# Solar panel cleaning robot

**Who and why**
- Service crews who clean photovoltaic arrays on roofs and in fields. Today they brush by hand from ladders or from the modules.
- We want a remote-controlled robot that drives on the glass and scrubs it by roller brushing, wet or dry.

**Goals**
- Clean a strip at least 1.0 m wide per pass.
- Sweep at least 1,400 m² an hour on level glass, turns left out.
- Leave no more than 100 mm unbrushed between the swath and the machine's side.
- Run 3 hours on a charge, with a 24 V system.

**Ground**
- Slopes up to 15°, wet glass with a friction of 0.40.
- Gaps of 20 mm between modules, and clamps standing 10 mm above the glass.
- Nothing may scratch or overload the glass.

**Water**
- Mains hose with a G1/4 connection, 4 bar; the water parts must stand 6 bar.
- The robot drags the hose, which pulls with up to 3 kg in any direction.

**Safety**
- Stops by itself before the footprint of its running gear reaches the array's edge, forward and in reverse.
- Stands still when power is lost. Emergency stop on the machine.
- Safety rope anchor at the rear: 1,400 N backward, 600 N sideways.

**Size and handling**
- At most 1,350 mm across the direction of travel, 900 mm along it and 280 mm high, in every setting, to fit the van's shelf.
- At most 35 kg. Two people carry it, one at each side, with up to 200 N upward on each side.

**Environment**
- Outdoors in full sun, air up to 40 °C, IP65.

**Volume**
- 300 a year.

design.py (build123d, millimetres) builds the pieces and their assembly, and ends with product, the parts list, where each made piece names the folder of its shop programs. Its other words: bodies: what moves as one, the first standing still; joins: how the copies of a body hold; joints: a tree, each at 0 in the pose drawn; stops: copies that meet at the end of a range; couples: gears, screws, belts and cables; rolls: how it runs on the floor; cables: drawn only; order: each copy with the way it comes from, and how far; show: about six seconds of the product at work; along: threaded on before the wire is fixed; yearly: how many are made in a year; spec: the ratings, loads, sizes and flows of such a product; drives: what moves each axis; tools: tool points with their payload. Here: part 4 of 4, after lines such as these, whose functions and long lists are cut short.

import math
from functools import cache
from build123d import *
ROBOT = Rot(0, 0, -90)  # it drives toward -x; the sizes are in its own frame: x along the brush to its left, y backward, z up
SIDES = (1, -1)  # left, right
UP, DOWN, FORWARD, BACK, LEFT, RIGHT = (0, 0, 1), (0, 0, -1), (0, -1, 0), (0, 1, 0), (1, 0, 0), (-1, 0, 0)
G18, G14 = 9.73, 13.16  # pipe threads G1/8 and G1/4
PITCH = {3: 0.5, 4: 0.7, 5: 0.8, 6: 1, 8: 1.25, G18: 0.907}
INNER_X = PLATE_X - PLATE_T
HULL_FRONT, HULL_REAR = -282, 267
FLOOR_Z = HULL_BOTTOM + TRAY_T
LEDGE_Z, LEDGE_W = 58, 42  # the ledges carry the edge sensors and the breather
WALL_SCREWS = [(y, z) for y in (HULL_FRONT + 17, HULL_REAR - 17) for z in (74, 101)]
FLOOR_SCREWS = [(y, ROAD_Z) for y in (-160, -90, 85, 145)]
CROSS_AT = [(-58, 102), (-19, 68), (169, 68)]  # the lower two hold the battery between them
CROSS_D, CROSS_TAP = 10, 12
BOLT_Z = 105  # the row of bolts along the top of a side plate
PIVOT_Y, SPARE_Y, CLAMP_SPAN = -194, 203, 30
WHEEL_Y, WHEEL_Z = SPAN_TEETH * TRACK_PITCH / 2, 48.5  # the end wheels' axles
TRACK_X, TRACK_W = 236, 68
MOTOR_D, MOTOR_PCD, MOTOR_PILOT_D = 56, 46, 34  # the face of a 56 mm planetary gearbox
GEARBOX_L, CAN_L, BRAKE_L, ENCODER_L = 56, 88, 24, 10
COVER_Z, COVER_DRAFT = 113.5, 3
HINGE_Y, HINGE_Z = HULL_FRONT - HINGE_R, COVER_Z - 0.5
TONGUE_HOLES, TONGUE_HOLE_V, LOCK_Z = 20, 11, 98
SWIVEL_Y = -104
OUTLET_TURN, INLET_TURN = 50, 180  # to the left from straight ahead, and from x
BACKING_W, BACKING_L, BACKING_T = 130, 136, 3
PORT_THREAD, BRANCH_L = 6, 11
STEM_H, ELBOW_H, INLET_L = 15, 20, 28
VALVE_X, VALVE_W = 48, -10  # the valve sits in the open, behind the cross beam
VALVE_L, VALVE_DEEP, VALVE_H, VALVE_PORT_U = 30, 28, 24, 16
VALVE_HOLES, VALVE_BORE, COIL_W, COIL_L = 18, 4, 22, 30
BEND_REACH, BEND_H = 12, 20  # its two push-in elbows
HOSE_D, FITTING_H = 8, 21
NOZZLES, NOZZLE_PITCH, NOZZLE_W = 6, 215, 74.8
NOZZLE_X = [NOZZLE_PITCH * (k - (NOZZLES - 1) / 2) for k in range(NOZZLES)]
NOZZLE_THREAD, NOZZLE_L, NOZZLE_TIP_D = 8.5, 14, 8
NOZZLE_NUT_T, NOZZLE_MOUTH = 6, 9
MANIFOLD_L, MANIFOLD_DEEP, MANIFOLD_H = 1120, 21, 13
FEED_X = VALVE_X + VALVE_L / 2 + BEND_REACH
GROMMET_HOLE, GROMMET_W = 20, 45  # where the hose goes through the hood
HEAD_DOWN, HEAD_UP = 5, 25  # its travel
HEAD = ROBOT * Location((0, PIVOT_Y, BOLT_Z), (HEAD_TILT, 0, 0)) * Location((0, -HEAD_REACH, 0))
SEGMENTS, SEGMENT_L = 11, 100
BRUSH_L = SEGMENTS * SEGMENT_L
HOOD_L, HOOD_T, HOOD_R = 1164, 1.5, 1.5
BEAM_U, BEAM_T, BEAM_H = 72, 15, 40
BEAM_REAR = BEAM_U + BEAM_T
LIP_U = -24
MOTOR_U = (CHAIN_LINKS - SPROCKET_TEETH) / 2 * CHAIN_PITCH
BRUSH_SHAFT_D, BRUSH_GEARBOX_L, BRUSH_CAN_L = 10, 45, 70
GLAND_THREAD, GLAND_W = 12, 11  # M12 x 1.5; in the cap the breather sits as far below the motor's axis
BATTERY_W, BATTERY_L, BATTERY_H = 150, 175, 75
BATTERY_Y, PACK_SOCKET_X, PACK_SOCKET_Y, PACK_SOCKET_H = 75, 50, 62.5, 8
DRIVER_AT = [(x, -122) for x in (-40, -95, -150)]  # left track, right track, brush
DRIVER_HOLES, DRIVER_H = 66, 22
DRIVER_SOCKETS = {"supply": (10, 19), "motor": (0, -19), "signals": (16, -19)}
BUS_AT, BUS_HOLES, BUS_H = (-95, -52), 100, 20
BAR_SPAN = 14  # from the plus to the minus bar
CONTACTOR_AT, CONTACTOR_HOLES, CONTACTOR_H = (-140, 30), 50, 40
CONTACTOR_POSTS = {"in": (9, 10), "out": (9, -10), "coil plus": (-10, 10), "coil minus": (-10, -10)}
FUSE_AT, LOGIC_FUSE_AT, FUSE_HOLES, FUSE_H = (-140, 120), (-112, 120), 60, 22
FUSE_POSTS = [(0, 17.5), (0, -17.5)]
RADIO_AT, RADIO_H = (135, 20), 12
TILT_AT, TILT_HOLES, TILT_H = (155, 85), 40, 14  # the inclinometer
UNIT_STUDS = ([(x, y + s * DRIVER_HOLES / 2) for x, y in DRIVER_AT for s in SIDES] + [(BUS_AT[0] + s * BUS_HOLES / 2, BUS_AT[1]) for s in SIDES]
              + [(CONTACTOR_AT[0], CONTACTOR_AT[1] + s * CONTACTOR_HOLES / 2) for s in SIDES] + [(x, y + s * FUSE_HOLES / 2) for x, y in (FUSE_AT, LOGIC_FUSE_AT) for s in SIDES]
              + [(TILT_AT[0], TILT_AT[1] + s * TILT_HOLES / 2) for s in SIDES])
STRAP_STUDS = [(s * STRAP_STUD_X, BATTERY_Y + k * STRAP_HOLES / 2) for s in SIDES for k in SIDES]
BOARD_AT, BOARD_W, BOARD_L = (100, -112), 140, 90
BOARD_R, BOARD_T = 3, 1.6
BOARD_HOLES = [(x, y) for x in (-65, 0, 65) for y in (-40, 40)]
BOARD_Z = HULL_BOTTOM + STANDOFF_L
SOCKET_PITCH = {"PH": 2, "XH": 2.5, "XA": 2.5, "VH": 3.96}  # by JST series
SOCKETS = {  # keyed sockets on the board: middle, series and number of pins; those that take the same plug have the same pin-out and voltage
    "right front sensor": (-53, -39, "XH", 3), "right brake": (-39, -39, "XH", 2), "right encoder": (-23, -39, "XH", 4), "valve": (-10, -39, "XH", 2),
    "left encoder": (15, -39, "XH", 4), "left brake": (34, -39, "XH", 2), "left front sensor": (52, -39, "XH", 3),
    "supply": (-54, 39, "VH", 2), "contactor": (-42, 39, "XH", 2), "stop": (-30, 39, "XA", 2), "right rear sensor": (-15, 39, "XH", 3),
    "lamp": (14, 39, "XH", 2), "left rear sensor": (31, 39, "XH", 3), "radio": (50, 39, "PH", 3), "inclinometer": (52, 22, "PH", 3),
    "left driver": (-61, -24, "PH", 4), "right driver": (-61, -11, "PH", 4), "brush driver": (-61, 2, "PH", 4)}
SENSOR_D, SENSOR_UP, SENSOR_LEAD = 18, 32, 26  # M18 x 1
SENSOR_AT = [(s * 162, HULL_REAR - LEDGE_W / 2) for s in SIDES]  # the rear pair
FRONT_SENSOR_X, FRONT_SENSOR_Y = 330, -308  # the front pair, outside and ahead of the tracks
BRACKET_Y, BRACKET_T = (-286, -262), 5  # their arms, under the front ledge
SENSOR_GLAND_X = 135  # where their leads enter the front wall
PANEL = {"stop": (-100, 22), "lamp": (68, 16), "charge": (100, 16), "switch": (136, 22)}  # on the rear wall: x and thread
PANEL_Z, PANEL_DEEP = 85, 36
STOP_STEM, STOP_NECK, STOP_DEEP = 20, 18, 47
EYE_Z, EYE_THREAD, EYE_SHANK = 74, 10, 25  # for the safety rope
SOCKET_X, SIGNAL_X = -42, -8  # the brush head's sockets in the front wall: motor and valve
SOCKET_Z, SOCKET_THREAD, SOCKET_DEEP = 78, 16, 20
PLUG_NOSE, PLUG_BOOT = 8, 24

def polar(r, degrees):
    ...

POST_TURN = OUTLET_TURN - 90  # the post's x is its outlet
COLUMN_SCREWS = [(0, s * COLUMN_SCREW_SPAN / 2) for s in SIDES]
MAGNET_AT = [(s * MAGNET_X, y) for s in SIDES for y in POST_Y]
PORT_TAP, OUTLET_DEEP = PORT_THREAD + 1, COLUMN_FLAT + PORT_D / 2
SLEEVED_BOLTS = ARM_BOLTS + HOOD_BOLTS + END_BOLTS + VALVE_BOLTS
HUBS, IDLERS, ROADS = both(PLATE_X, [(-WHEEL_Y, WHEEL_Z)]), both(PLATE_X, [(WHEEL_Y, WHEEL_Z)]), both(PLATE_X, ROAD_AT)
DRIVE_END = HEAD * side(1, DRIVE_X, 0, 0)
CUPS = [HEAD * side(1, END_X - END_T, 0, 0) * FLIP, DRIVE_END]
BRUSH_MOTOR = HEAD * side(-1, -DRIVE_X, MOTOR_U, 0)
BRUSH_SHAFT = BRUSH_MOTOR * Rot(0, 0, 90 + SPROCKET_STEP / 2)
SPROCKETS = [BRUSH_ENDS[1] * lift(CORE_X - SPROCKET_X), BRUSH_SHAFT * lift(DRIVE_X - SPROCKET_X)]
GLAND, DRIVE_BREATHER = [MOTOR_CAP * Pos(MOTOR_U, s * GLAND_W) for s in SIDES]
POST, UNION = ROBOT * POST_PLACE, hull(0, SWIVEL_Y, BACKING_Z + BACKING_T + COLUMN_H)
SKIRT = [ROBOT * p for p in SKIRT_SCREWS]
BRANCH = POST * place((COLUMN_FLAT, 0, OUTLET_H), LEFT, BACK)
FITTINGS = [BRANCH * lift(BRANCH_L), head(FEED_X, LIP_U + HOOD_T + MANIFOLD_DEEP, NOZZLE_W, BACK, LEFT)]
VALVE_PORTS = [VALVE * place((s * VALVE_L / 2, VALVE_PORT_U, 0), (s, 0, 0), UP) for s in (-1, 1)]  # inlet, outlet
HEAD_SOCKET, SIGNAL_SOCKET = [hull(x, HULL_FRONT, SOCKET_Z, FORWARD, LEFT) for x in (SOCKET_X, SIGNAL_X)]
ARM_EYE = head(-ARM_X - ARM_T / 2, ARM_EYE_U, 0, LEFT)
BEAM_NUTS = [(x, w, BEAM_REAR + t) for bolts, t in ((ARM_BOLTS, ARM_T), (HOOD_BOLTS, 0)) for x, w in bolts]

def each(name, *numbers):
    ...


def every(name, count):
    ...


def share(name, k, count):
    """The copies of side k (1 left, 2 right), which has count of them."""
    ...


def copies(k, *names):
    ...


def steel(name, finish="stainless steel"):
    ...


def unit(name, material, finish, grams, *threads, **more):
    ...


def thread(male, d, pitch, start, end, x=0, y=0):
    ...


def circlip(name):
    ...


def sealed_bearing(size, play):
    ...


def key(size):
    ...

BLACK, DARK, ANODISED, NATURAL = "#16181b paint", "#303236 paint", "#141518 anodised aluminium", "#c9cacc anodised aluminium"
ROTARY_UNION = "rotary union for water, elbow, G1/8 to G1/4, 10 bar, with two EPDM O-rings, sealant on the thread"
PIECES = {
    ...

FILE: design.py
    "Motor bedding": unit("heat-conducting silicone putty, non-curing, 2 W/mK, from a cartridge", "silicone", "grey rubber", 40),
    "Stack spring": unit("crest-to-crest wave spring 36 x 44, free length 16.5, solid 3, 10 N/mm, stainless", "stainless spring steel 301", "dark grey steel", 9),
    "Battery pad": unit("closed-cell EPDM foam tape 40 x 6, self-adhesive", "foam", "black rubber", 5),
    "Union stem": unit(ROTARY_UNION, "brass", "nickel", 24, thread(True, G18, PITCH[G18], 0, -PORT_THREAD)), "Union elbow": unit(ROTARY_UNION, "brass", "nickel", 58),
    "Water valve": unit("solenoid valve 2/2 for water, normally closed, G1/8, bore 4, 6 bar, inlet strainer, potted coil 24 V 8 W, IP67, EPDM", "brass", "black plastic", 210,
                        *[{"male": False, "d": G18, "pitch": PITCH[G18], "from": [s * VALVE_L / 2, VALVE_PORT_U, 0], "to": [s * (VALVE_L / 2 - PORT_TAP - 1), VALVE_PORT_U, 0]} for s in SIDES],
                        *[{"male": False, "d": 5, "pitch": PITCH[5], "from": [s * VALVE_HOLES / 2, 0, 0], "to": [s * VALVE_HOLES / 2, 10, 0]} for s in SIDES]),
    "Valve elbow": unit("push-in swivel elbow for water G1/8, 8 mm tube, sealant on the thread, 10 bar", "brass", "nickel", 18, thread(True, G18, PITCH[G18], 0, -PORT_THREAD)),
    "Outlet nipple": unit("extension nipple G1/8, male to female, sealant on the thread", "brass", "nickel", 10, thread(True, G18, PITCH[G18], 0, -PORT_THREAD), thread(False, G18, PITCH[G18], BRANCH_L, BRANCH_L - PORT_TAP)),
    "Hose fitting": unit("push-in fitting for water G1/8, 8 mm tube, straight, sealant on the thread, 10 bar", "brass", "nickel", 16, thread(True, G18, PITCH[G18], 0, -PORT_THREAD)),
    "Nozzle": unit("deflector fan nozzle M6, orifice 1.1, fan 80 degrees, deflected 45 degrees, sealant on the thread", "stainless steel 303", "stainless steel", 4, thread(True, 6, 1, NOZZLE_NUT_T + 1, -NOZZLE_THREAD)),
    "Nozzle nut": unit("flange nut DIN6923 M6, plain", "stainless steel 304", "stainless steel", 3, thread(False, 6, 1, 0, NOZZLE_NUT_T)),
    "Hose grommet": unit("rubber grommet for a 20 mm hole, 20 x 15, 1.5 mm panel", "rubber EPDM", "black rubber", 2, flexible=True),
    "Cable grommet": unit("rubber grommet for a 12 mm hole, 12 x 8, 4 mm panel, flanges 14", "rubber EPDM", "black rubber", 1, flexible=True),
    "Shaft seal": unit("rotary shaft seal 20 x 28 x 6, type AS with two lips, nbr, stainless spring", "rubber", "black rubber", 4),
    "Rope eye": unit("eye bolt like DIN580 with a long shank, M10 x 25, 230 kg, 115 kg sideways, stainless A2", "stainless steel 304", "stainless steel", 110, thread(True, EYE_THREAD, 1.5, 0, -EYE_SHANK)),
    "Thumb screw": unit("knurled thumb screw M5 x 10, with collar, head 20 x 11.5", "stainless steel 303", "stainless steel", 16, thread(True, 5, 0.8, 0, -10)),
    "Journal pin": unit("spring pin ISO8752 5 x 24", "stainless spring steel 301", "stainless steel", 2),
    "Drive wheel washer": unit("wide washer DIN440 R M5, 18 x 2", "stainless steel 304", "stainless steel", 4),
    "Road axle washer": unit("thick washer DIN7349 M6, 17 x 3", "stainless steel 304", "stainless steel", 5),
    "Beam sleeve": unit("unthreaded distance sleeve for M5, 8 x 13", "aluminium", "aluminium", None),
    "Sprocket washer": unit("large washer ISO7093 M5, 15 x 1", "stainless steel 304", "stainless steel", 1),
    "Motor key": key("4 x 4 x 16"), "Wheel key": key("5 x 5 x 14"), "Brush key": key("4 x 4 x 10"), "Brush motor key": key("3 x 3 x 10"),
    "Housing circlip": circlip("bore circlip DIN 472 30 x 1.2"), "Road circlip": circlip("bore circlip DIN 472 22 x 1"),
    **dict.fromkeys(("Idler circlip", "Cup circlip"), circlip("bore circlip DIN 472 28 x 1.2")),
    **{f"{name} bearing {ring} ring": sealed_bearing(size, play) for ring in ("outer", "inner")  # those in the free wheels have C3 play for their tight seats
       for name, size, play in (("Hub", "6903", "CN"), ("Idler", "6001", "C3"), ("Idler small", "6803", "C3"), ("Road", "608", "C3"), ("Road small", "6800", "C3"), ("Brush", "6001", "CN"))},
    "Cable gland": steel("GLAND M12", "black plastic"), "Disc O-ring": unit("ORING 12x1.5 nbr", "rubber", "black rubber", None), "Case O-ring": unit("ORING 7x1.5 nbr", "rubber", "black rubber", None),
    "Manifold plug": steel("ISO4026 M8x8 with thread sealant patch"), "Housing screw": steel("ISO4762 M4x8 with thread lock and sealant patch"), "Brush end screw": steel("ISO7380 M8x16 with thread lock patch", "dark grey steel"),
    **{name: steel(f"{size} with thread lock patch") for size, names in {  # all screws are A2
        "ISO7380 M4x12": ["Cap screw"], "ISO7380 M5x10": ["Wall screw", "Front screw", "Road wheel screw", "Sprocket screw"], "ISO7380 M5x12": ["Rail screw", "Plug bolt"],
        "ISO7380 M5x16": ["Cross screw", "Drive plate screw"], "ISO7380 M5x25": ["Valve bolt", "End arm bolt"], "ISO4762 M4x8": ["Hinge screw"], "ISO4762 M4x65": ["Tube screw"],
        "ISO4762 M5x12": ["Drive wheel screw"], "ISO4762 M5x20": ["Motor screw"], "ISO4762 M6x16": ["Road axle bolt"], "ISO4762 M6x20": ["Spare bolt"], "ISO4762 M6x25": ["Head bolt"],
        "ISO4017 M4x12": ["Brush motor screw"], "ISO4026 M4x6": ["Sprocket set screw"], "ISO7380 M8x90": ["Idler screw"], "ISO7380 M3x6": ["Board screw"]}.items() for name in names},
    **{name: steel(f"{size} with nylon patch DIN 267-28") for size, names in {  # at the cover and the chain case: it locks by friction alone, since a locking adhesive cracks ASA
        "ISO4762 M4x10": ["Backing screw", "Swivel screw"], "ISO4762 M5x40": ["Case screw"]}.items() for name in names},
    **{name: steel(size) for size, names in {
        "ISO7380 M4x8": ["Hood end screw"], "ROD M5x60": ["Jack screw"], "ISO7380 M5x25": ["Hood bolt"], "ISO7380 M5x30": ["Beam bolt"], "ISO4762 M4x14": ["Skirt screw"], "ISO4762 M5x35": ["Block screw"], "ISO4762 M6x25": ["Post bolt"],
        "ISO4032 M5": ["Jack nut"], "ISO4035 M5": ["Jack lock nut"], "ISO10511 M3": ["Cup nut"], "ISO10511 M4": ["Floor nut", "Skirt nut", "Hood end nut", "Guard nut"], "ISO7040 M5": ["Block nut", "Beam nut", "Bracket nut"],
        "ISO7040 M6": ["Post nut"], "ISO7040 M10": ["Rope eye nut"], "ISO7089 M4": ["Skirt washer", "Brush motor washer"], "ISO7089 M5": ["Road wheel washer", "End arm washer"], "ISO7089 M6": ["Spare washer", "Head washer"],
        "CLINCH M4": ["Hinge nut", "Backing nut"], "CLINCH M5": ["Tray nut", "Front nut", "Thumb screw nut", "Case nut", "End arm nut"], "STANDOFF M3x10": ["Board standoff"],
        "STUD M4x12": ["Floor stud", "Guard stud"], "STUD M5x16": ["Bracket stud"], "ISO2338 3x10": ["Plate dowel"]}.items() for name in names},
    "Cup stud": steel("STUD M3x20", BLACK), "Floor screw": steel("ISO7380 M5x10 with thread lock patch", "blackened steel"),
}

HANDS = {1: "left", 2: "right"}
FREE_WHEELS = ([("Idler", k, f"{hand} idler", IDLERS[k - 1], k) for k, hand in HANDS.items()]
               + [("Road", 2 * k - 1 + n, f"{hand} {where} road wheel", ROADS[2 * k - 2 + n], k) for k, hand in HANDS.items() for n, where in enumerate(("front", "rear"))])
FLOOR_STUDS, SIDE_SCREWS = len(UNIT_STUDS + STRAP_STUDS), len(WALL_SCREWS + FLOOR_SCREWS)

BODIES = {  # tracks and chain run round their wheels; here they stand with the chassis and the head
    "chassis": ["Hull tray-1"],
    **{f"{hand} drive": copies(k, "Drive shaft", "Track motor shaft", "Motor key", "Hub spacer", "Seal sleeve", "Wheel key", "Drive wheel", "Drive wheel washer", "Drive wheel screw") + share("Hub bearing inner ring", k, 2) for k, hand in HANDS.items()},
    **{body: copies(n, f"{kind} wheel", f"{kind} bearing outer ring", f"{kind} small bearing outer ring", f"{kind} circlip") for kind, n, body, at, k in FREE_WHEELS},
    "head": copies(1, "Cross beam", "Beam plug", "Hood", "End arm", "Manifold", "Hose grommet", "Cable grommet", "Drive plate", "Brush gearbox", "Brush motor", "Chain", "Case gasket", "Case O-ring", "Chain case", "Case screw", "Case nut",
                   "Gearbox sleeve", "Motor tube", "Motor cap", "Cable gland", "Gland nut", "Floating cup", "Bearing cup", "Cup circlip", "Heat pad", "Motor bedding", "Water valve", "Hood end screw", "Hood end nut")
    + copies(2, "Hose fitting", "Breather", "Breather nut") + ["Shaft seal-3"]
    + [c for name, count in {"Head arm": 2, "Beam sleeve": len(SLEEVED_BOLTS), "Beam bolt": 4, "Hood bolt": 4, "Beam nut": len(BEAM_NUTS), "Plug bolt": 2, "Manifold plug": 2, "Nozzle": NOZZLES, "Nozzle nut": NOZZLES, "Cup stud": 8, "Cup nut": 8, "Brush bearing outer ring": 2,
                             "End arm washer": 2, "End arm bolt": 2, "End arm nut": 2, "Housing screw": 4, "Valve bolt": 2, "Valve elbow": 2, "Plate dowel": 2, "Drive plate screw": 2, "Brush motor washer": 4, "Brush motor screw": 4, "Tube screw": 4, "Cap screw": 4}.items() for c in every(name, count)],
    "brush": copies(1, "Brush core", "Idle journal", "Drive journal", "Idle disc", "Drive disc", "Disc O-ring", "Stack spring", "Brush end washer", "Brush end screw",
                    "Sprocket spacer", "Brush sprocket", "Brush key", "Sprocket set screw", "Sprocket washer", "Sprocket screw")
    + every("Brush segment", SEGMENTS) + every("Journal pin", 2) + every("Brush bearing inner ring", 2) + ["Seal sleeve-3"],
    "brush motor": copies(1, "Brush motor shaft", "Motor sprocket", "Brush motor key") + ["Sprocket set screw-2"],
    "cover": copies(1, "Cover", "Cover tongue", "Backing plate", "Swivel post", "Outlet nipple", "Rim frame", "Union stem", "Hose fitting")
    + [c for name, count in {"Hinge upper leaf": 2, "Skirt screw": 6, "Skirt washer": 6, "Skirt nut": 6, "Backing screw": 4, "Backing nut": 4, "Swivel screw": 2, "Cover magnet": len(MAGNET_AT)}.items() for c in every(name, count)],
    "swivel": ["Union elbow-1"],
    "cover screw": ["Thumb screw-1"],
}


def joined(how, piece, others):
    return [[other, piece, how] for other in others]


JOINS = [  # clinch fasteners, spring pins and shaft seals bring their own interference; they are drawn at the size of their holes
    *joined("press", "Hull tray-1", every("Tray nut", 2 * SIDE_SCREWS) + every("Floor stud", FLOOR_STUDS) + every("Board standoff", len(BOARD_HOLES)) + every("Hinge nut", 4) + ["Thumb screw nut-1"]
            + every("Front nut", 2) + every("Bracket stud", 4) + every("Guard stud", 2)),
    *joined("glue", "Hull tray-1", ["Cover gasket-1", "Radio receiver-1"]), ["Battery pad-1", "Battery strap-1", "glue"], ["Case gasket-1", "Drive plate-1", "glue"],
    *joined("press", "Backing plate-1", every("Backing nut", 4)), *joined("press", "Beam plug-1", every("Plate dowel", 2)),
    *joined("glue", "Hull tray-1", copies(1, "Left seam seal", "Right seam seal")), ["Heat pad-1", "Motor tube-1", "glue"], *joined("press", "Hood-1", every("End arm nut", 2)),
    ["Shaft seal-3", "Bearing cup-1", "press"], ["Seal sleeve-3", "Drive disc-1", "glue"], ["Motor bedding-1", "Motor tube-1", "glue"],  # the putty sticks
    *joined("glue", "Rim frame-1", ["Cover-1"] + every("Cover magnet", len(MAGNET_AT))), *joined("glue", "Brush core-1", copies(1, "Idle journal", "Drive journal")),
    *joined("press", "End arm-1", share("Cup stud", 1, 4)), *joined("press", "Drive plate-1", share("Cup stud", 2, 4) + ["Case nut-1"]),
    ["Journal pin-1", "Idle journal-1", "press"], ["Journal pin-2", "Drive journal-1", "press"], *joined("press", "Brush core-1", every("Journal pin", 2)),
    ["Brush key-1", "Drive journal-1", "press"], ["Brush motor key-1", "Brush motor shaft-1", "press"],
    ["Hose grommet-1", "Hood-1", "snap"], ["Cable grommet-1", "Head arm-2", "snap"], ["Cup circlip-1", "Bearing cup-1", "snap"],
]
for k in HANDS:
    JOINS += [[*copies(k, "Shaft seal", "Drive housing"), "press"], *joined("press", f"Drive shaft-{k}", share("Hub bearing inner ring", k, 2) + copies(k, "Wheel key", "Seal sleeve")),
              [*copies(k, "Motor key", "Track motor shaft"), "press"], [*copies(k, "Housing circlip", "Drive housing"), "snap"],
              [*copies(k, "Jack screw", "Idler axle"), "glue"],  # thread lock
              *joined("glue", f"Rail-{k}", share("Rail cap", k, 2)), *joined("glue", f"Side plate-{k}", share("Nut plate", k, 2) + [f"Slot cap-{k}"])]
for kind, n, *_ in FREE_WHEELS:
    JOINS += [*joined("press", f"{kind} wheel-{n}", copies(n, f"{kind} bearing outer ring", f"{kind} small bearing outer ring")), [*copies(n, f"{kind} circlip", f"{kind} wheel"), "snap"]]


def point(location, x=0, y=0, z=0):
    return [round(v, 3) for v in (location * Pos(x, y, z)).position]


def way(location, x=0, y=0, z=1):
    return [round(v, 6) for v in (location * Pos(x, y, z)).position - location.position]


PORT, STARBOARD, AHEAD, ASTERN = [way(ROBOT, *v) for v in (LEFT, RIGHT, FORWARD, BACK)]


def hinge(name, on, at, axis=PORT, **more):
    return {"name": name, "type": "hinge", "on": on, "moves": name, "at": list(at), "axis": list(axis), **more}


COVER_OPEN = 90 + COVER_DRAFT
JOINTS = [
    *[hinge(f"{hand} drive", "chassis", point(HUBS[k - 1])) for k, hand in HANDS.items()],
    *[hinge(body, "chassis", point(at)) for kind, n, body, at, k in FREE_WHEELS],
    # The head is set by hand with its four bolts loosened; they, the idlers' tensioners and the brush motor's shift are no joints here
    hinge("head", "chassis", point(ROBOT, 0, PIVOT_Y, BOLT_Z), range=[-HEAD_UP, HEAD_DOWN], holds_by=["Head washer-2", "Head arm-1"]),  # lowered, the bristles bend by 20
    hinge("brush motor", "head", point(BRUSH_MOTOR), STARBOARD),
    hinge("brush", "head", point(HEAD), STARBOARD),
    {"name": "cover screw", "type": "screw", "on": "chassis", "moves": "cover screw", "at": point(ROBOT, 0, HULL_REAR, LOCK_Z), "axis": list(ASTERN), "pitch": PITCH[5], "range": [0, 4320], "comes_out": True},
    hinge("cover", "chassis", point(ROBOT, 0, HINGE_Y, HINGE_Z), range=[0, COVER_OPEN], after={"cover screw": 2520}, holds_by=["Hinge lower leaf-1", "Hinge upper leaf-1"]),
    hinge("swivel", "cover", point(UNION), UP),
]

# Order of assembly
ALONG_ARM, ABOVE_ARM = way(HEAD, 0, 1, 0), way(HEAD)


def against(direction):
    return [-v for v in direction]


def put(names, source=None, travel=30, **more):
    return {"put": names if isinstance(names, list) else [names], **({"from": list(source), "travel": travel} if source else {}), **more}


def group(name, *steps):
    return {"group": name, "steps": list(steps)}


def bearing(name, n):
    return copies(n, f"{name} bearing outer ring", f"{name} bearing inner ring")


def moves(*steps):
    return [way(ROBOT, *step) for step in steps]


def tray_nuts(k):
    nuts, inward = share("Tray nut", k, SIDE_SCREWS), -10 * SIDES[k - 1]
    return [put(some, path=moves((inward, 0, 0), (0, along, 0), (0, 0, 100))) for some, along in ((nuts[:2], 30), (nuts[2:4], -30), (nuts[4:], 10))]


def side_wall(k):
    out = way(HUBS[k - 1])
    return [put(f"Side plate-{k}", out), put(share("Wall screw", k, len(WALL_SCREWS)) + share("Floor screw", k, len(FLOOR_SCREWS)), out), put(f"{HANDS[k].title()} seam seal-1", in_place="poured")]


def side_unit(k):
    """All of it goes onto the sealed hull. A gear motor goes in shaft first, tilted by 20 degrees, and its tail is lowered past the other's."""
    s, out, inward = (1, PORT, STARBOARD) if k == 1 else (-1, STARBOARD, PORT)
    keyway_side, one = way(HUBS[k - 1], 1, 0, 0), lambda name: f"{name}-{k}"
    tilt = {"at": point(ROBOT, s * INNER_X, -WHEEL_Y, WHEEL_Z + MOTOR_D / 2), "axis": way(ROBOT, 0, s, 0), "angle": 20}
    back, up = polar(35, tilt["angle"])
    return [
        group(f"hub {k}", put(one("Drive housing")), put(bearing("Hub", 2 * k), inward, 55), put(one("Hub spacer"), inward, 50), put(bearing("Hub", 2 * k - 1), inward, 45), put(one("Housing circlip"), inward, 35),
              put(one("Drive shaft"), inward, 80), put(one("Seal sleeve"), out, 40), put(one("Shaft seal"), out, 35), put(one("Wheel key"), keyway_side, 20)),
        group(f"gear motor {k}", put(copies(k, "Track gearbox", "Track motor", "Track brake", "Track encoder", "Track motor shaft")), put(one("Motor key"), keyway_side, 20)),
        group(f"tensioner {k}", put(one("Idler axle")), put(one("Jack screw"), AHEAD), put(one("Jack lock nut"), AHEAD), put(one("Jack nut"), AHEAD)),
        put(f"@gear motor {k}", turn=tilt, path=moves((-s * back, 0, up), (0, 0, 100))), put(f"@hub {k}", out, 40), put(share("Motor screw", k, 4), out, 70),
        put(one("Slide nut"), inward), put(one("Slot cap"), inward), put(f"@tensioner {k}", out),
        put(one("Tension block"), AHEAD), put(share("Block screw", k, 2), out, 40), put(share("Block nut", k, 2), inward),
        put(share("Nut plate", k, 2), inward), put(share("Arm spacer", k + 2, 2), out), put(share("Spare washer", k, 2), out), put(share("Spare bolt", k, 2), out),
        put(share("Road axle", k, 2), out), put(share("Road axle washer", k, 2), inward), put(share("Road axle bolt", k, 2), inward),
        put(one("Sensor bracket"), DOWN, 45), put(share("Bracket nut", k, 2), DOWN, 45), put(one("Edge sensor"), DOWN, 45), put(one("Sensor nut"), UP, 40)]


def free_wheel(kind, n, body, at, k):
    out = way(at)
    return group(body, put(f"{kind} wheel-{n}"), put(bearing(f"{kind} small", n), against(out), 20), put(bearing(kind, n), out, 20), put(f"{kind} circlip-{n}", out, 10))


def track_and_rail(k):
    """The wheels go on one by one. With the idler run forward, the track is laid round the others and walked over the idler; it comes off the same way."""
    out, inward = (PORT, STARBOARD) if k == 1 else (STARBOARD, PORT)
    wheels = [wheel for wheel in FREE_WHEELS if wheel[-1] == k]
    return [*[free_wheel(*wheel) for wheel in wheels],
            put(f"Drive wheel-{k}", out, 80), *[put(f"@{wheel[2]}", out, 80) for wheel in wheels],
            put(copies(k, "Drive wheel washer", "Idler washer") + share("Road wheel washer", k, 2), out), put(copies(k, "Drive wheel screw", "Idler screw") + share("Road wheel screw", k, 2), out, 110), put(f"Track-{k}", in_place="wound"),
            group(f"rail {k}", put(f"Rail-{k}"), put(f"Rail cap-{2 * k - 1}", AHEAD), put(f"Rail cap-{2 * k}", ASTERN), put(share("Rail post", k, 2), DOWN), put(share("Rail screw", k, 2), DOWN)),
            put(f"@rail {k}", out, 100), put(share("Post bolt", k, 2), out), put(share("Magnet strike", k, 2), inward), put(share("Post nut", k, 2), inward)]


def cup(k, plate, seat, *rings):
    inward = way(CUPS[k - 1])
    return [put(plate), put(share("Cup stud", k, 4), against(inward)), put(seat, inward), put(bearing("Brush", k), inward), *[put(c, inward) for c in rings], put(share("Cup nut", k, 4), inward)]


def skirt_steps(numbers):
    out = way(SKIRT[numbers[0] - 1])
    return [put(each("Skirt screw", *numbers), out), put(each("Skirt washer", *numbers), against(out), 10), put(each("Skirt nut", *numbers), against(out), 10)]


ORDER = [
    put("Hull tray-1"), put(every("Floor stud", FLOOR_STUDS) + every("Board standoff", len(BOARD_HOLES)), DOWN),
    *tray_nuts(1), *tray_nuts(2), put(every("Hinge nut", 4) + every("Front nut", 2), ASTERN), put(["Thumb screw nut-1", *every("Guard stud", 2)], AHEAD),
    put(every("Bracket stud", 4), path=moves((0, 0, 20), (0, 40, 0), (0, 0, 60))),
    put(each("Sensor nut", 3, 4) + ["Breather nut-1"], AHEAD, 40), put(each("Edge sensor", 3, 4) + ["Breather-1"], DOWN, 45),
    put(copies(1, "Stop button", "Stop button head"), ASTERN, 45), put(copies(1, "Main switch", "Warning lamp", "Charge socket", "Rope eye"), ASTERN, 45),
    put(copies(1, "Switch nut", "Stop button nut", "Warning lamp nut", "Socket nut", "Eye plate"), AHEAD, 45), put("Stop button contacts-1", AHEAD),
    put("Rope eye nut-1", AHEAD), put(copies(1, "Head socket", "Signal socket"), AHEAD), put(each("Socket nut", 2, 3), ASTERN),
    put(each("Cable gland", 2, 3) + every("Front screw", 2), AHEAD), put(each("Gland nut", 2, 3), ASTERN), put("Stop guard-1", ASTERN, 45), put(every("Guard nut", 2), ASTERN, 45),
    *side_wall(1), *side_wall(2), *side_unit(1), *side_unit(2), put("Cross member-3", path=moves((0, -20, 0), (0, 0, 60))),
    put(every("Motor driver", 3) + copies(1, "Bus block", "Contactor", "Fuse holder", "Logic fuse", "Radio receiver", "Inclinometer", "Control board", "Battery"), UP, 100), group("strap", put("Battery strap-1"), put("Battery pad-1", DOWN)), put("@strap", UP, 100),
    put(every("Floor nut", FLOOR_STUDS) + every("Board screw", len(BOARD_HOLES)), UP, 100),
    put(each("Cross member", 1, 2), UP, 60), put(share("Cross screw", 1, 3), PORT), put(share("Cross screw", 2, 3), STARBOARD),
    *track_and_rail(1), *track_and_rail(2),
    group("manifold", put("Manifold-1"), put("Manifold plug-1", PORT), put("Manifold plug-2", STARBOARD), put("Hose fitting-2", ALONG_ARM)),
    *[group(f"nozzle {n}", put(f"Nozzle-{n}"), put(f"Nozzle nut-{n}", ALONG_ARM)) for n in range(1, NOZZLES + 1)],
    group("hood", put("Hood-1"), put(every("End arm nut", 2), against(ALONG_ARM)), put("Hose grommet-1", ALONG_ARM, 10), put("@manifold", PORT, HOOD_L), *[put(f"@nozzle {n}", against(ALONG_ARM)) for n in range(1, NOZZLES + 1)],
          put("Hood end screw-1", against(ALONG_ARM), 15), put("Hood end nut-1", ALONG_ARM, 15)),
    group("valve", put("Water valve-1"), put("Valve elbow-1", STARBOARD), put("Valve elbow-2", PORT)),
    group("beam plug", put("Beam plug-1"), put(every("Plate dowel", 2), STARBOARD)),
    group("end arm", *cup(1, "End arm-1", "Floating cup-1")),
    group("drive disc", put("Drive disc-1"), put("Seal sleeve-3", STARBOARD), put("Disc O-ring-1", PORT, 10)),

    group("roller", put("Brush core-1"), put("Idle journal-1", PORT, 50), put("Drive journal-1", STARBOARD, 50), put(every("Journal pin", 2), ABOVE_ARM),
          *[put(f"Brush segment-{n + 1}", PORT, BRUSH_L + 30 - n * SEGMENT_L) for n in range(SEGMENTS)], put("Idle disc-1", PORT), put("Stack spring-1", STARBOARD, 60), put("@drive disc", STARBOARD, 60)),
    group("motor cap", put("Motor cap-1"), put("Breather-2", PORT), put("Breather nut-2", STARBOARD), put("Cable gland-1", PORT), put("Gland nut-1", STARBOARD)),
    group("brush gear motor", put(copies(1, "Brush gearbox", "Brush motor", "Brush motor shaft")), put("Brush motor key-1", way(BRUSH_SHAFT, 1, 0, 0), 10)),
    group("drive end", *cup(2, "Drive plate-1", "Bearing cup-1", "Cup circlip-1", "Shaft seal-3"), put("Case nut-1", PORT), put("@brush gear motor", PORT, 40), put(every("Brush motor washer", 4), STARBOARD), put(every("Brush motor screw", 4), STARBOARD),
          put("Motor bedding-1", in_place="poured"), put("Gearbox sleeve-1", PORT, 130), put("Motor tube-1", PORT, 80), put(every("Tube screw", 4), STARBOARD, 70),
          put("@motor cap", PORT), put(every("Cap screw", 4), PORT), put("Heat pad-1", against(ALONG_ARM), 10)),
    # The tube's long screws get their last turn once the housing has been drawn onto the beam and the plug is bolted
    group("brush head", put("Cross beam-1"), put("@beam plug", STARBOARD, 50), put("@drive end", STARBOARD, 200), put(every("Drive plate screw", 2), STARBOARD), put(every("Housing screw", 4), against(ALONG_ARM)),
          put(every("Beam sleeve", len(SLEEVED_BOLTS)), against(ALONG_ARM)), put("@hood", ABOVE_ARM, 80), put(every("Plug bolt", 2), against(ALONG_ARM)), put(every("Head arm", 2), ALONG_ARM), put("@valve", ALONG_ARM),
          put(every("Beam bolt", 4) + every("Hood bolt", 4) + every("Valve bolt", 2), against(ALONG_ARM), 40), put(every("Beam nut", len(BEAM_NUTS)), ALONG_ARM, 20), put("Cable grommet-1", STARBOARD, 10),
          put("@roller", PORT, HOOD_L + 30), put("@end arm", PORT, 60), put("Brush end washer-1", PORT), put("Brush end screw-1", PORT), put(every("End arm washer", 2), ALONG_ARM), put(every("End arm bolt", 2), ALONG_ARM),
          put("Sprocket spacer-1", STARBOARD), put("Brush key-1", ABOVE_ARM, 8), put(copies(1, "Brush sprocket", "Motor sprocket"), STARBOARD),
          put("Sprocket set screw-1", way(SPROCKETS[0], 0, 1, 0), 15), put("Sprocket set screw-2", way(SPROCKETS[1], 0, 1, 0), 15), put("Sprocket washer-1", STARBOARD), put("Sprocket screw-1", STARBOARD),
          put("Chain-1", in_place="wound"), put(copies(1, "Case gasket", "Case O-ring"), STARBOARD), put("Chain case-1", STARBOARD, 50), put("Case screw-1", STARBOARD, 50)),
    put(copies(1, "Head plug", "Signal plug"), AHEAD, 15), put("Cover gasket-1", UP, 100),
    group("backing plate", put("Backing plate-1"), put(every("Backing nut", 4), DOWN), put("Swivel post-1", UP), put(every("Swivel screw", 2), DOWN)),
    group("rim frame", put("Rim frame-1"), put(every("Cover magnet", len(MAGNET_AT)), DOWN)),
    group("cover", put("Cover-1"), put("@backing plate", DOWN, 70), put(every("Backing screw", 4), UP), put("Outlet nipple-1", way(BRANCH)), put("Hose fitting-1", way(BRANCH)), put(copies(1, "Union stem", "Union elbow"), UP),
          *[put(copies(k, "Hinge lower leaf", "Hinge upper leaf"), AHEAD) for k in HANDS], *skirt_steps((1, 2, 3, 4)), put("Cover tongue-1", ASTERN), *skirt_steps((5, 6)), put("@rim frame", DOWN)),
    put("@cover", UP, 80), put(every("Hinge screw", 4), AHEAD), put("Thumb screw-1", ASTERN),
    put("@brush head", AHEAD, 150), put(each("Arm spacer", 1, 2, 3, 4), UP, 25),
    put(share("Head washer", 1, 2), PORT), put(share("Head washer", 2, 2), STARBOARD), put(share("Head bolt", 1, 2), PORT), put(share("Head bolt", 2, 2), STARBOARD),
]

# Harness


def passing(body, location, x=0, y=0, z=0, heading=UP):
    return [body, point(location, x, y, z), way(location, *heading)]


def run(d, corners, body="chassis", frame=ROBOT):
    """Straight lengths between the corners, and bends of a good three diameters."""
    corners = [Vector(*c) for c in corners]
    ways = [(b - a).normalized() for a, b in zip(corners, corners[1:])]
    through = [(corners[0], ways[0])]
    for corner, a, b in zip(corners[1:], ways, ways[1:]):
        reach = 3.3 * d * math.tan(math.radians(a.get_angle(b)) / 2)
        through += [(corner - a * reach, a), (corner + b * reach, b)]
    return [passing(body, frame, *p, heading=tuple(w)) for p, w in through + [(corners[-1], ways[-1])]]


def cable(d, colour, *through):
    return {"d": d, "finish": f"{colour} rubber", "through": list(through)}


def wire(d, colour, *corners):
    return cable(d, colour, *run(d, corners))


def on_head(d, *corners):
    return cable(d, "black", *run(d, corners, "head", HEAD))


def arch(d, colour, start, z, end, *via):
    """From one terminal that faces up to another, at the height z."""
    return wire(d, colour, start, *[(*p[:2], z) for p in (start, *via, end)], end)


def terminal(at, high, x=0, y=0):
    return at[0] + x, at[1] + y, FLOOR_Z + high


def driver_socket(n, name, x=0):
    return terminal(DRIVER_AT[n], DRIVER_H, DRIVER_SOCKETS[name][0] + x, DRIVER_SOCKETS[name][1])


def contactor(post):
    return terminal(CONTACTOR_AT, CONTACTOR_H, *CONTACTOR_POSTS[post])


def socket(name, x=0):
    return BOARD_AT[0] + SOCKETS[name][0] + x, BOARD_AT[1] + SOCKETS[name][1], BOARD_Z + BOARD_T


def behind(name, x=0, off=0):
    return PANEL[name][0] + x, HULL_REAR - PANEL_DEEP - off, PANEL_Z


def on_motor(s, along, d):
    return s * (INNER_X - GEARBOX_L - along), -WHEEL_Y, WHEEL_Z + d / 2


def from_board(name, z, *corners):
    start = socket(name)
    return wire(3, "grey", start, (*start[:2], z), *corners)


def pair(name, z, *corners):
    """Both leads from a socket of the board, one above the other."""
    return [wire(2, colour, socket(name, x), *[(a, b, c - x) for a, b, c in ((*socket(name, x)[:2], z), *corners)]) for colour, x in LEADS]


def front_lead(name, s):
    """Out through its gland, tied along the bracket under the head's arm, and up to the sensor."""
    gland_x, inside, outside, edge = s * SENSOR_GLAND_X, HULL_FRONT + 32, HULL_FRONT - 36, BRACKET_Y[0] - 2.2
    low, high, lead = LEDGE_Z - BRACKET_T - 1.5, SENSOR_Z + 1, LEDGE_Z - BRACKET_T + SENSOR_LEAD
    return wire(4, "black", socket(name), (*socket(name)[:2], high), (gland_x, inside, high), (gland_x, inside, SOCKET_Z), (gland_x, outside, SOCKET_Z), (gland_x, outside, low),
                (gland_x, edge, low), (s * TRACK_X, edge, low), *[(s * (FRONT_SENSOR_X - x), FRONT_SENSOR_Y, lead) for x in (40, SENSOR_D / 2)])


def rear_lead(n):
    """The last two corners on the way to a rear sensor."""
    x, y = SENSOR_AT[n]
    return [(x, y - off, LEDGE_Z + SENSOR_LEAD) for off in (36, SENSOR_D / 2)]


def pack(s, x=0):
    return terminal((0, BATTERY_Y), BATTERY_H + PACK_SOCKET_H, s * PACK_SOCKET_X + x, PACK_SOCKET_Y)


LEADS = [("red", -1.25), ("black", 1.25)]
PLUS_BAR, MINUS_BAR = [(BUS_AT[0], BUS_AT[1] - s * BAR_SPAN / 2) for s in SIDES]
FUSE_IN, FUSE_OUT, LOGIC_OUT, LOGIC_IN = [terminal(at, FUSE_H, *post) for at in (FUSE_AT, LOGIC_FUSE_AT) for post in FUSE_POSTS]
BRUSH_OUT = driver_socket(2, "motor")
SUPPLY, SUPPLY_RETURN = [socket("supply", -s * SOCKET_PITCH["VH"] / 2) for s in SIDES]
STAY_X = 140  # a coated steel wire from a swivel screw to the upper cross member is taut just before the hinges' stop; its two eyes are not drawn
POWER_Z, SENSOR_Z, OVER_PACK_Z, SOCKET_Y = PANEL_Z, 104, 120, HULL_FRONT + SOCKET_DEEP
VALVE_U, COIL_LEAD_W = BEAM_REAR + VALVE_PORT_U, BEAM_H / 2 + 4
LEAD_U = BEAM_U + 6  # the valve's lead is tied along the top of the beam
FEED_U, FEED_SLOPE = LIP_U + HOOD_T + MANIFOLD_DEEP + 3, math.tan(math.radians(40))

# Rails: PACK, 24 V 40 A, from the battery through the 40 A fuse to the contactor, on 6 mm2.
#   DRIVE, 24 V 40 A, from the contactor to the bus block on 6 mm2, and from there to the three drivers on 2.5 mm2; all motors at their peak take 39 A.
#   LOGIC, 24 V 2 A, from PACK through the 3 A fuse beside the main fuse, the main switch and the board's own fuse, on 0.34 mm2: edge sensors and lamp;
#     5 V 0.5 A from the board's converter: controller, encoders, radio, inclinometer. The main switch carries only this rail; without it the contactor is open.
#   SAFE, 24 V 1.2 A, from LOGIC through the stop button's closed contact: contactor coil, both brakes, water valve.
#   Pressing the stop button drops the contactor, lets the brakes fall in and shuts the water.
# Track motors (5 A, 12 A peak) and brush motor (6 A, 15 A peak): one 15 A driver each, on 2 x 1.5 mm2; PWM and direction from the board's driver sockets.
#   The board reads the brush's current from its driver and stops it after 2 s over 8 A; the encoders show a stalled track.
# Brakes (0.3 A each), contactor coil (0.13 A), valve (0.33 A) and lamp: one low-side switch each on the board, on 2 x 0.34 mm2; once pulled in, the coils are pulsed down to 14 V.
# Encoders (4 cores), edge sensors (3), radio (3), inclinometer (3) and stop button (2): each at the socket of that name; the rear sensors share one analogue input.
# Edge stop: the front sensors lead the axle by 105 and the tracks' sides by 60, however the head is set. The controller limits the speed by the inclinometer's pitch:
#   32 m/min climbing 5 to 8 degrees, 25 on steeper climbs, where the brush is reversed, 25 within 5 of level, and 9 from there down to 15. With 28.5 kg, the hose pulling on with 29 N, friction 0.40 and 50 ms of lag,
#   each stops within 65 mm, or 95 with the 30 that are let pass for the beam's width and the gaps between modules.
#   Reverse is held to 6 m/min, with the brush off; the rear sensors lead by 43, and the nose-heavy robot still stands with its idlers over the edge. Along an edge it is driven forward only.
CABLES = [
    arch(5, "red", pack(-1, -4), OVER_PACK_Z, FUSE_IN),
    arch(5, "red", FUSE_OUT, POWER_Z, contactor("in")),
    arch(5, "red", contactor("out"), POWER_Z, terminal(PLUS_BAR, BUS_H, -36)),
    arch(5, "black", pack(-1, 4), OVER_PACK_Z, terminal(MINUS_BAR, BUS_H, 37)),
    arch(3.5, "red", (FUSE_OUT[0] + 3, *FUSE_OUT[1:]), 56, LOGIC_IN),
    wire(2, "red", LOGIC_OUT, (*LOGIC_OUT[:2], 99), (LOGIC_OUT[0], 192, 99), (behind("switch", -4)[0], 192, 99), behind("switch", -4, 20), behind("switch", -4)),
    wire(2, "red", behind("switch", 4), behind("switch", 4, 40), (122, 170, 87), (122, -30, 87), (SUPPLY[0], -30, 87), (*SUPPLY[:2], 87), SUPPLY),
    arch(2, "black", terminal(MINUS_BAR, BUS_H, 11), 70, SUPPLY_RETURN, (0, -73)),
    wire(5, "black", behind("charge"), behind("charge", 0, 93.5), (PANEL["charge"][0], pack(1)[1], OVER_PACK_Z), (*pack(1)[:2], OVER_PACK_Z), pack(1)),
    *[arch(3.5, colour, terminal(bar, BUS_H, 26 * (1 - n) + x), z, driver_socket(n, "supply", 2 * x)) for n in range(len(DRIVER_AT)) for colour, bar, x, z in (("red", PLUS_BAR, 3, 56), ("black", MINUS_BAR, -3, 64))],
    arch(6, "black", driver_socket(0, "motor"), 96, on_motor(1, 70, MOTOR_D - 4)),
    arch(6, "black", driver_socket(1, "motor"), 96, on_motor(-1, 34, MOTOR_D - 4)),
    wire(6, "black", BRUSH_OUT, (*BRUSH_OUT[:2], POWER_Z), (BRUSH_OUT[0], SOCKET_Y + 24, POWER_Z), (SOCKET_X, SOCKET_Y + 24, SOCKET_Z), (SOCKET_X, SOCKET_Y, SOCKET_Z)),
    cable(6, "black", passing("chassis", HEAD_SOCKET, 0, PLUG_BOOT, 21, BACK), passing("chassis", ROBOT, -88, HULL_FRONT - 27, 148, RIGHT), passing("head", ARM_EYE, z=12, heading=DOWN), passing("head", ARM_EYE, z=-12, heading=DOWN),
          *[passing("head", HEAD, x - FRONT_SENSOR_X, BEAM_REAR + 4, GLAND_W, RIGHT) for x in (60, -5)],  # tied to the beam where it passes the edge sensor
          passing("head", GLAND, z=22, heading=DOWN), passing("head", DRIVE_END, MOTOR_U, GLAND_W, BRUSH_GEARBOX_L + BRUSH_CAN_L, DOWN)),
    *[arch(2, colour, socket("contactor", x), 92 - 2 * x, contactor(post), (socket("contactor", x)[0], -26), (-165, -26), (-165, contactor(post)[1])) for (colour, x), post in zip(LEADS, ("coil plus", "coil minus"))],
    *pair("stop", 94, (90, -40, 94), (90, 184, 96), (PANEL["stop"][0], 184, 96), behind("stop", 0, 24), behind("stop", 0, STOP_DEEP - PANEL_DEEP)),
    *pair("lamp", 77, (socket("lamp")[0], 205, 77), behind("lamp", 0, 26), behind("lamp")),
    arch(3, "grey", socket("radio"), 50, terminal(RADIO_AT, RADIO_H, 0, -12)),
    arch(3, "grey", socket("inclinometer"), 56, terminal(TILT_AT, TILT_H)),
    from_board("left rear sensor", 90, (131, 100, 90), *rear_lead(0)),
    from_board("right rear sensor", 84, (85, 176, 84), (40, 176, SENSOR_Z), (-150, 176, SENSOR_Z), *rear_lead(1)),
    *[arch(3, "grey", socket(f"{hand} brake"), 87, on_motor(s, CAN_L + BRAKE_L / 2, MOTOR_D - 6)) for s, hand in zip(SIDES, HANDS.values())],
    *[arch(3, "grey", socket(f"{hand} encoder"), 82, on_motor(s, CAN_L + BRAKE_L + ENCODER_L / 2, MOTOR_D - 18)) for s, hand in zip(SIDES, HANDS.values())],
    *[arch(3, "grey", socket(f"{name} driver"), 54 + 8 * n, driver_socket(n, "signals")) for n, name in enumerate(("left", "right", "brush"))],
    *[front_lead(f"{hand} front sensor", s) for s, hand in zip(SIDES, HANDS.values())],
    from_board("valve", 101, (socket("valve")[0], SOCKET_Y + 24, 101), (SIGNAL_X, SOCKET_Y + 24, 101), (SIGNAL_X, SOCKET_Y + 24, SOCKET_Z), (SIGNAL_X, SOCKET_Y, SOCKET_Z)),
    cable(4, "black", passing("chassis", SIGNAL_SOCKET, 0, PLUG_BOOT, 21, BACK), passing("chassis", ROBOT, -45, HULL_FRONT - 32, 128, (-1, -0.25, 0.1)), passing("head", HEAD, -90, BEAM_REAR + 7, 50, (-0.6, -1, 0)),  # and on to the valve
          *run(4, [(-100, LEAD_U, COIL_LEAD_W + 14), (-100, LEAD_U, COIL_LEAD_W), (VALVE_X, LEAD_U, COIL_LEAD_W), (VALVE_X, VALVE_U - COIL_W / 2, COIL_LEAD_W)], "head", HEAD)),
    cable(2, "black", passing("cover", POST, *COLUMN_SCREWS[0], -BACKING_T - 4, way(Rot(0, 0, -POST_TURN), 1, 0, -0.2)), passing("cover", ROBOT, STAY_X, SWIVEL_Y, 127, LEFT),  # the cover's stay
          passing("chassis", ROBOT, STAY_X, CROSS_AT[0][0], 127, RIGHT), passing("chassis", ROBOT, 25, CROSS_AT[0][0], CROSS_AT[0][1] + CROSS_D / 2, (-1, 0, -0.3))),
    cable(HOSE_D, "black", passing("cover", FITTINGS[0], z=3), passing("cover", FITTINGS[0], z=FITTING_H), passing("cover", ROBOT, 58, -200, 181, (0, -1, -0.15)),  # the water hose, to the valve
          passing("head", ROBOT, 31, -294, 148, (-0.35, -1, -0.65)), passing("head", VALVE_PORTS[0], BEND_H, 0, BEND_REACH, RIGHT), passing("head", VALVE_PORTS[0], 4, 0, BEND_REACH, RIGHT)),
    on_head(HOSE_D, (FEED_X, VALVE_U, VALVE_W + 4), (FEED_X, VALVE_U, GROMMET_W - (VALVE_U - BEAM_U) * FEED_SLOPE),  # and on through the hood to the manifold
            (FEED_X, BEAM_U - (NOZZLE_W - GROMMET_W) / FEED_SLOPE, NOZZLE_W), (FEED_X, FEED_U, NOZZLE_W)),
]

TRACK_RPM, BRUSH_RPM = 125, 450
product = {
    "name": "Tracked solar panel cleaning robot",
    "yearly": 300,
    "pieces": PIECES, "bodies": BODIES, "joins": JOINS, "joints": JOINTS, "order": ORDER, "cables": CABLES,
    "stops": [{"joint": "head", "at": at, "between": ["Head arm-1", "Head bolt-2"]} for at in (-HEAD_UP, HEAD_DOWN)]
    + [{"joint": "cover", "at": 0, "between": ["Cover-1", "Cover gasket-1"]}, {"joint": "cover", "at": COVER_OPEN, "between": ["Hinge upper leaf-1", "Hinge lower leaf-1"]}],
    "couples": [{"follows": body, "drive": f"{HANDS[k]} drive", "between": [f"{kind} wheel-{n}", f"Drive wheel-{k}"], "belt": f"Track-{k}"} for kind, n, body, at, k in FREE_WHEELS]
    + [{"follows": "brush", "drive": "brush motor", "between": ["Brush sprocket-1", "Motor sprocket-1"], "belt": "Chain-1"}],
    "drives": [{"joint": f"{hand} drive", "by": copies(k, "Track gearbox", "Track motor shaft"), "rated": 6, "peak": 12, "speed": 6 * TRACK_RPM, "brake": True} for k, hand in HANDS.items()]
    + [{"joint": "brush motor", "by": copies(1, "Brush gearbox", "Brush motor shaft"), "rated": 2, "peak": 5, "speed": 6 * BRUSH_RPM}],
    "rolls": {"along": list(AHEAD), "wheels": [[f"{hand} drive", f"Drive wheel-{k}"] for k, hand in HANDS.items()]},
    "tools": [{"on": "Union elbow-1", "at": point(UNION, z=STEM_H + ELBOW_H / 2), "payload_kg": 3}],  # the supply hose that it drags
    "show": [{"move": {"brush motor": 720}, "seconds": 1, "steady": True}, {"move": {"roll": 400, "brush motor": 2880, "swivel": -125}, "seconds": 2, "steady": True},
             {"move": {"head": -15}, "seconds": 1}, {"move": {"roll": 0, "swivel": 0}, "seconds": 2, "steady": True}, {"move": {"head": 0}, "seconds": 0.7}],
    "spec": {"grams": 30000,
             "size": [None, 1200, None],
             "volts": 24, "watts": 410, "run_hours": 3,  # all motors at their rated load; in work it draws about 170 W
             "ip": 65,  # the faces of the drive housings, of the bearing cup and of the motor's housing, and the screws through hull and cover, have liquid gasket (neutral-cure silicone), which is not drawn
             "loads": [{"on": "Rope eye-1", "newtons": 1400, "way": ASTERN}, {"on": "Rope eye-1", "newtons": 600, "way": PORT},  # a drop of 0.3 m into the rope, and a slide across the slope
                       *[{"on": f"Rail-{k}", "newtons": 200, "way": list(UP)} for k in HANDS], {"in": "Manifold-1", "bar": 6}],
             "flows": [{"of": "water", "bar": 4, "in": point(UNION * Rot(0, 0, INLET_TURN), INLET_L - 2, 0, STEM_H + ELBOW_H / 2), "out": point(FITTINGS[0], z=2), "bore": 3},
                       {"of": "water", "bar": 4, "in": point(VALVE_PORTS[0], 3, 0, BEND_REACH), "out": point(VALVE_PORTS[1], 3, 0, BEND_REACH), "bore": 3},
                       {"of": "water", "bar": 4, "in": point(FITTINGS[1], z=2), "out": point(HEAD, NOZZLE_X[0], LIP_U - 6, NOZZLE_W), "bore": 2.5}]},
}
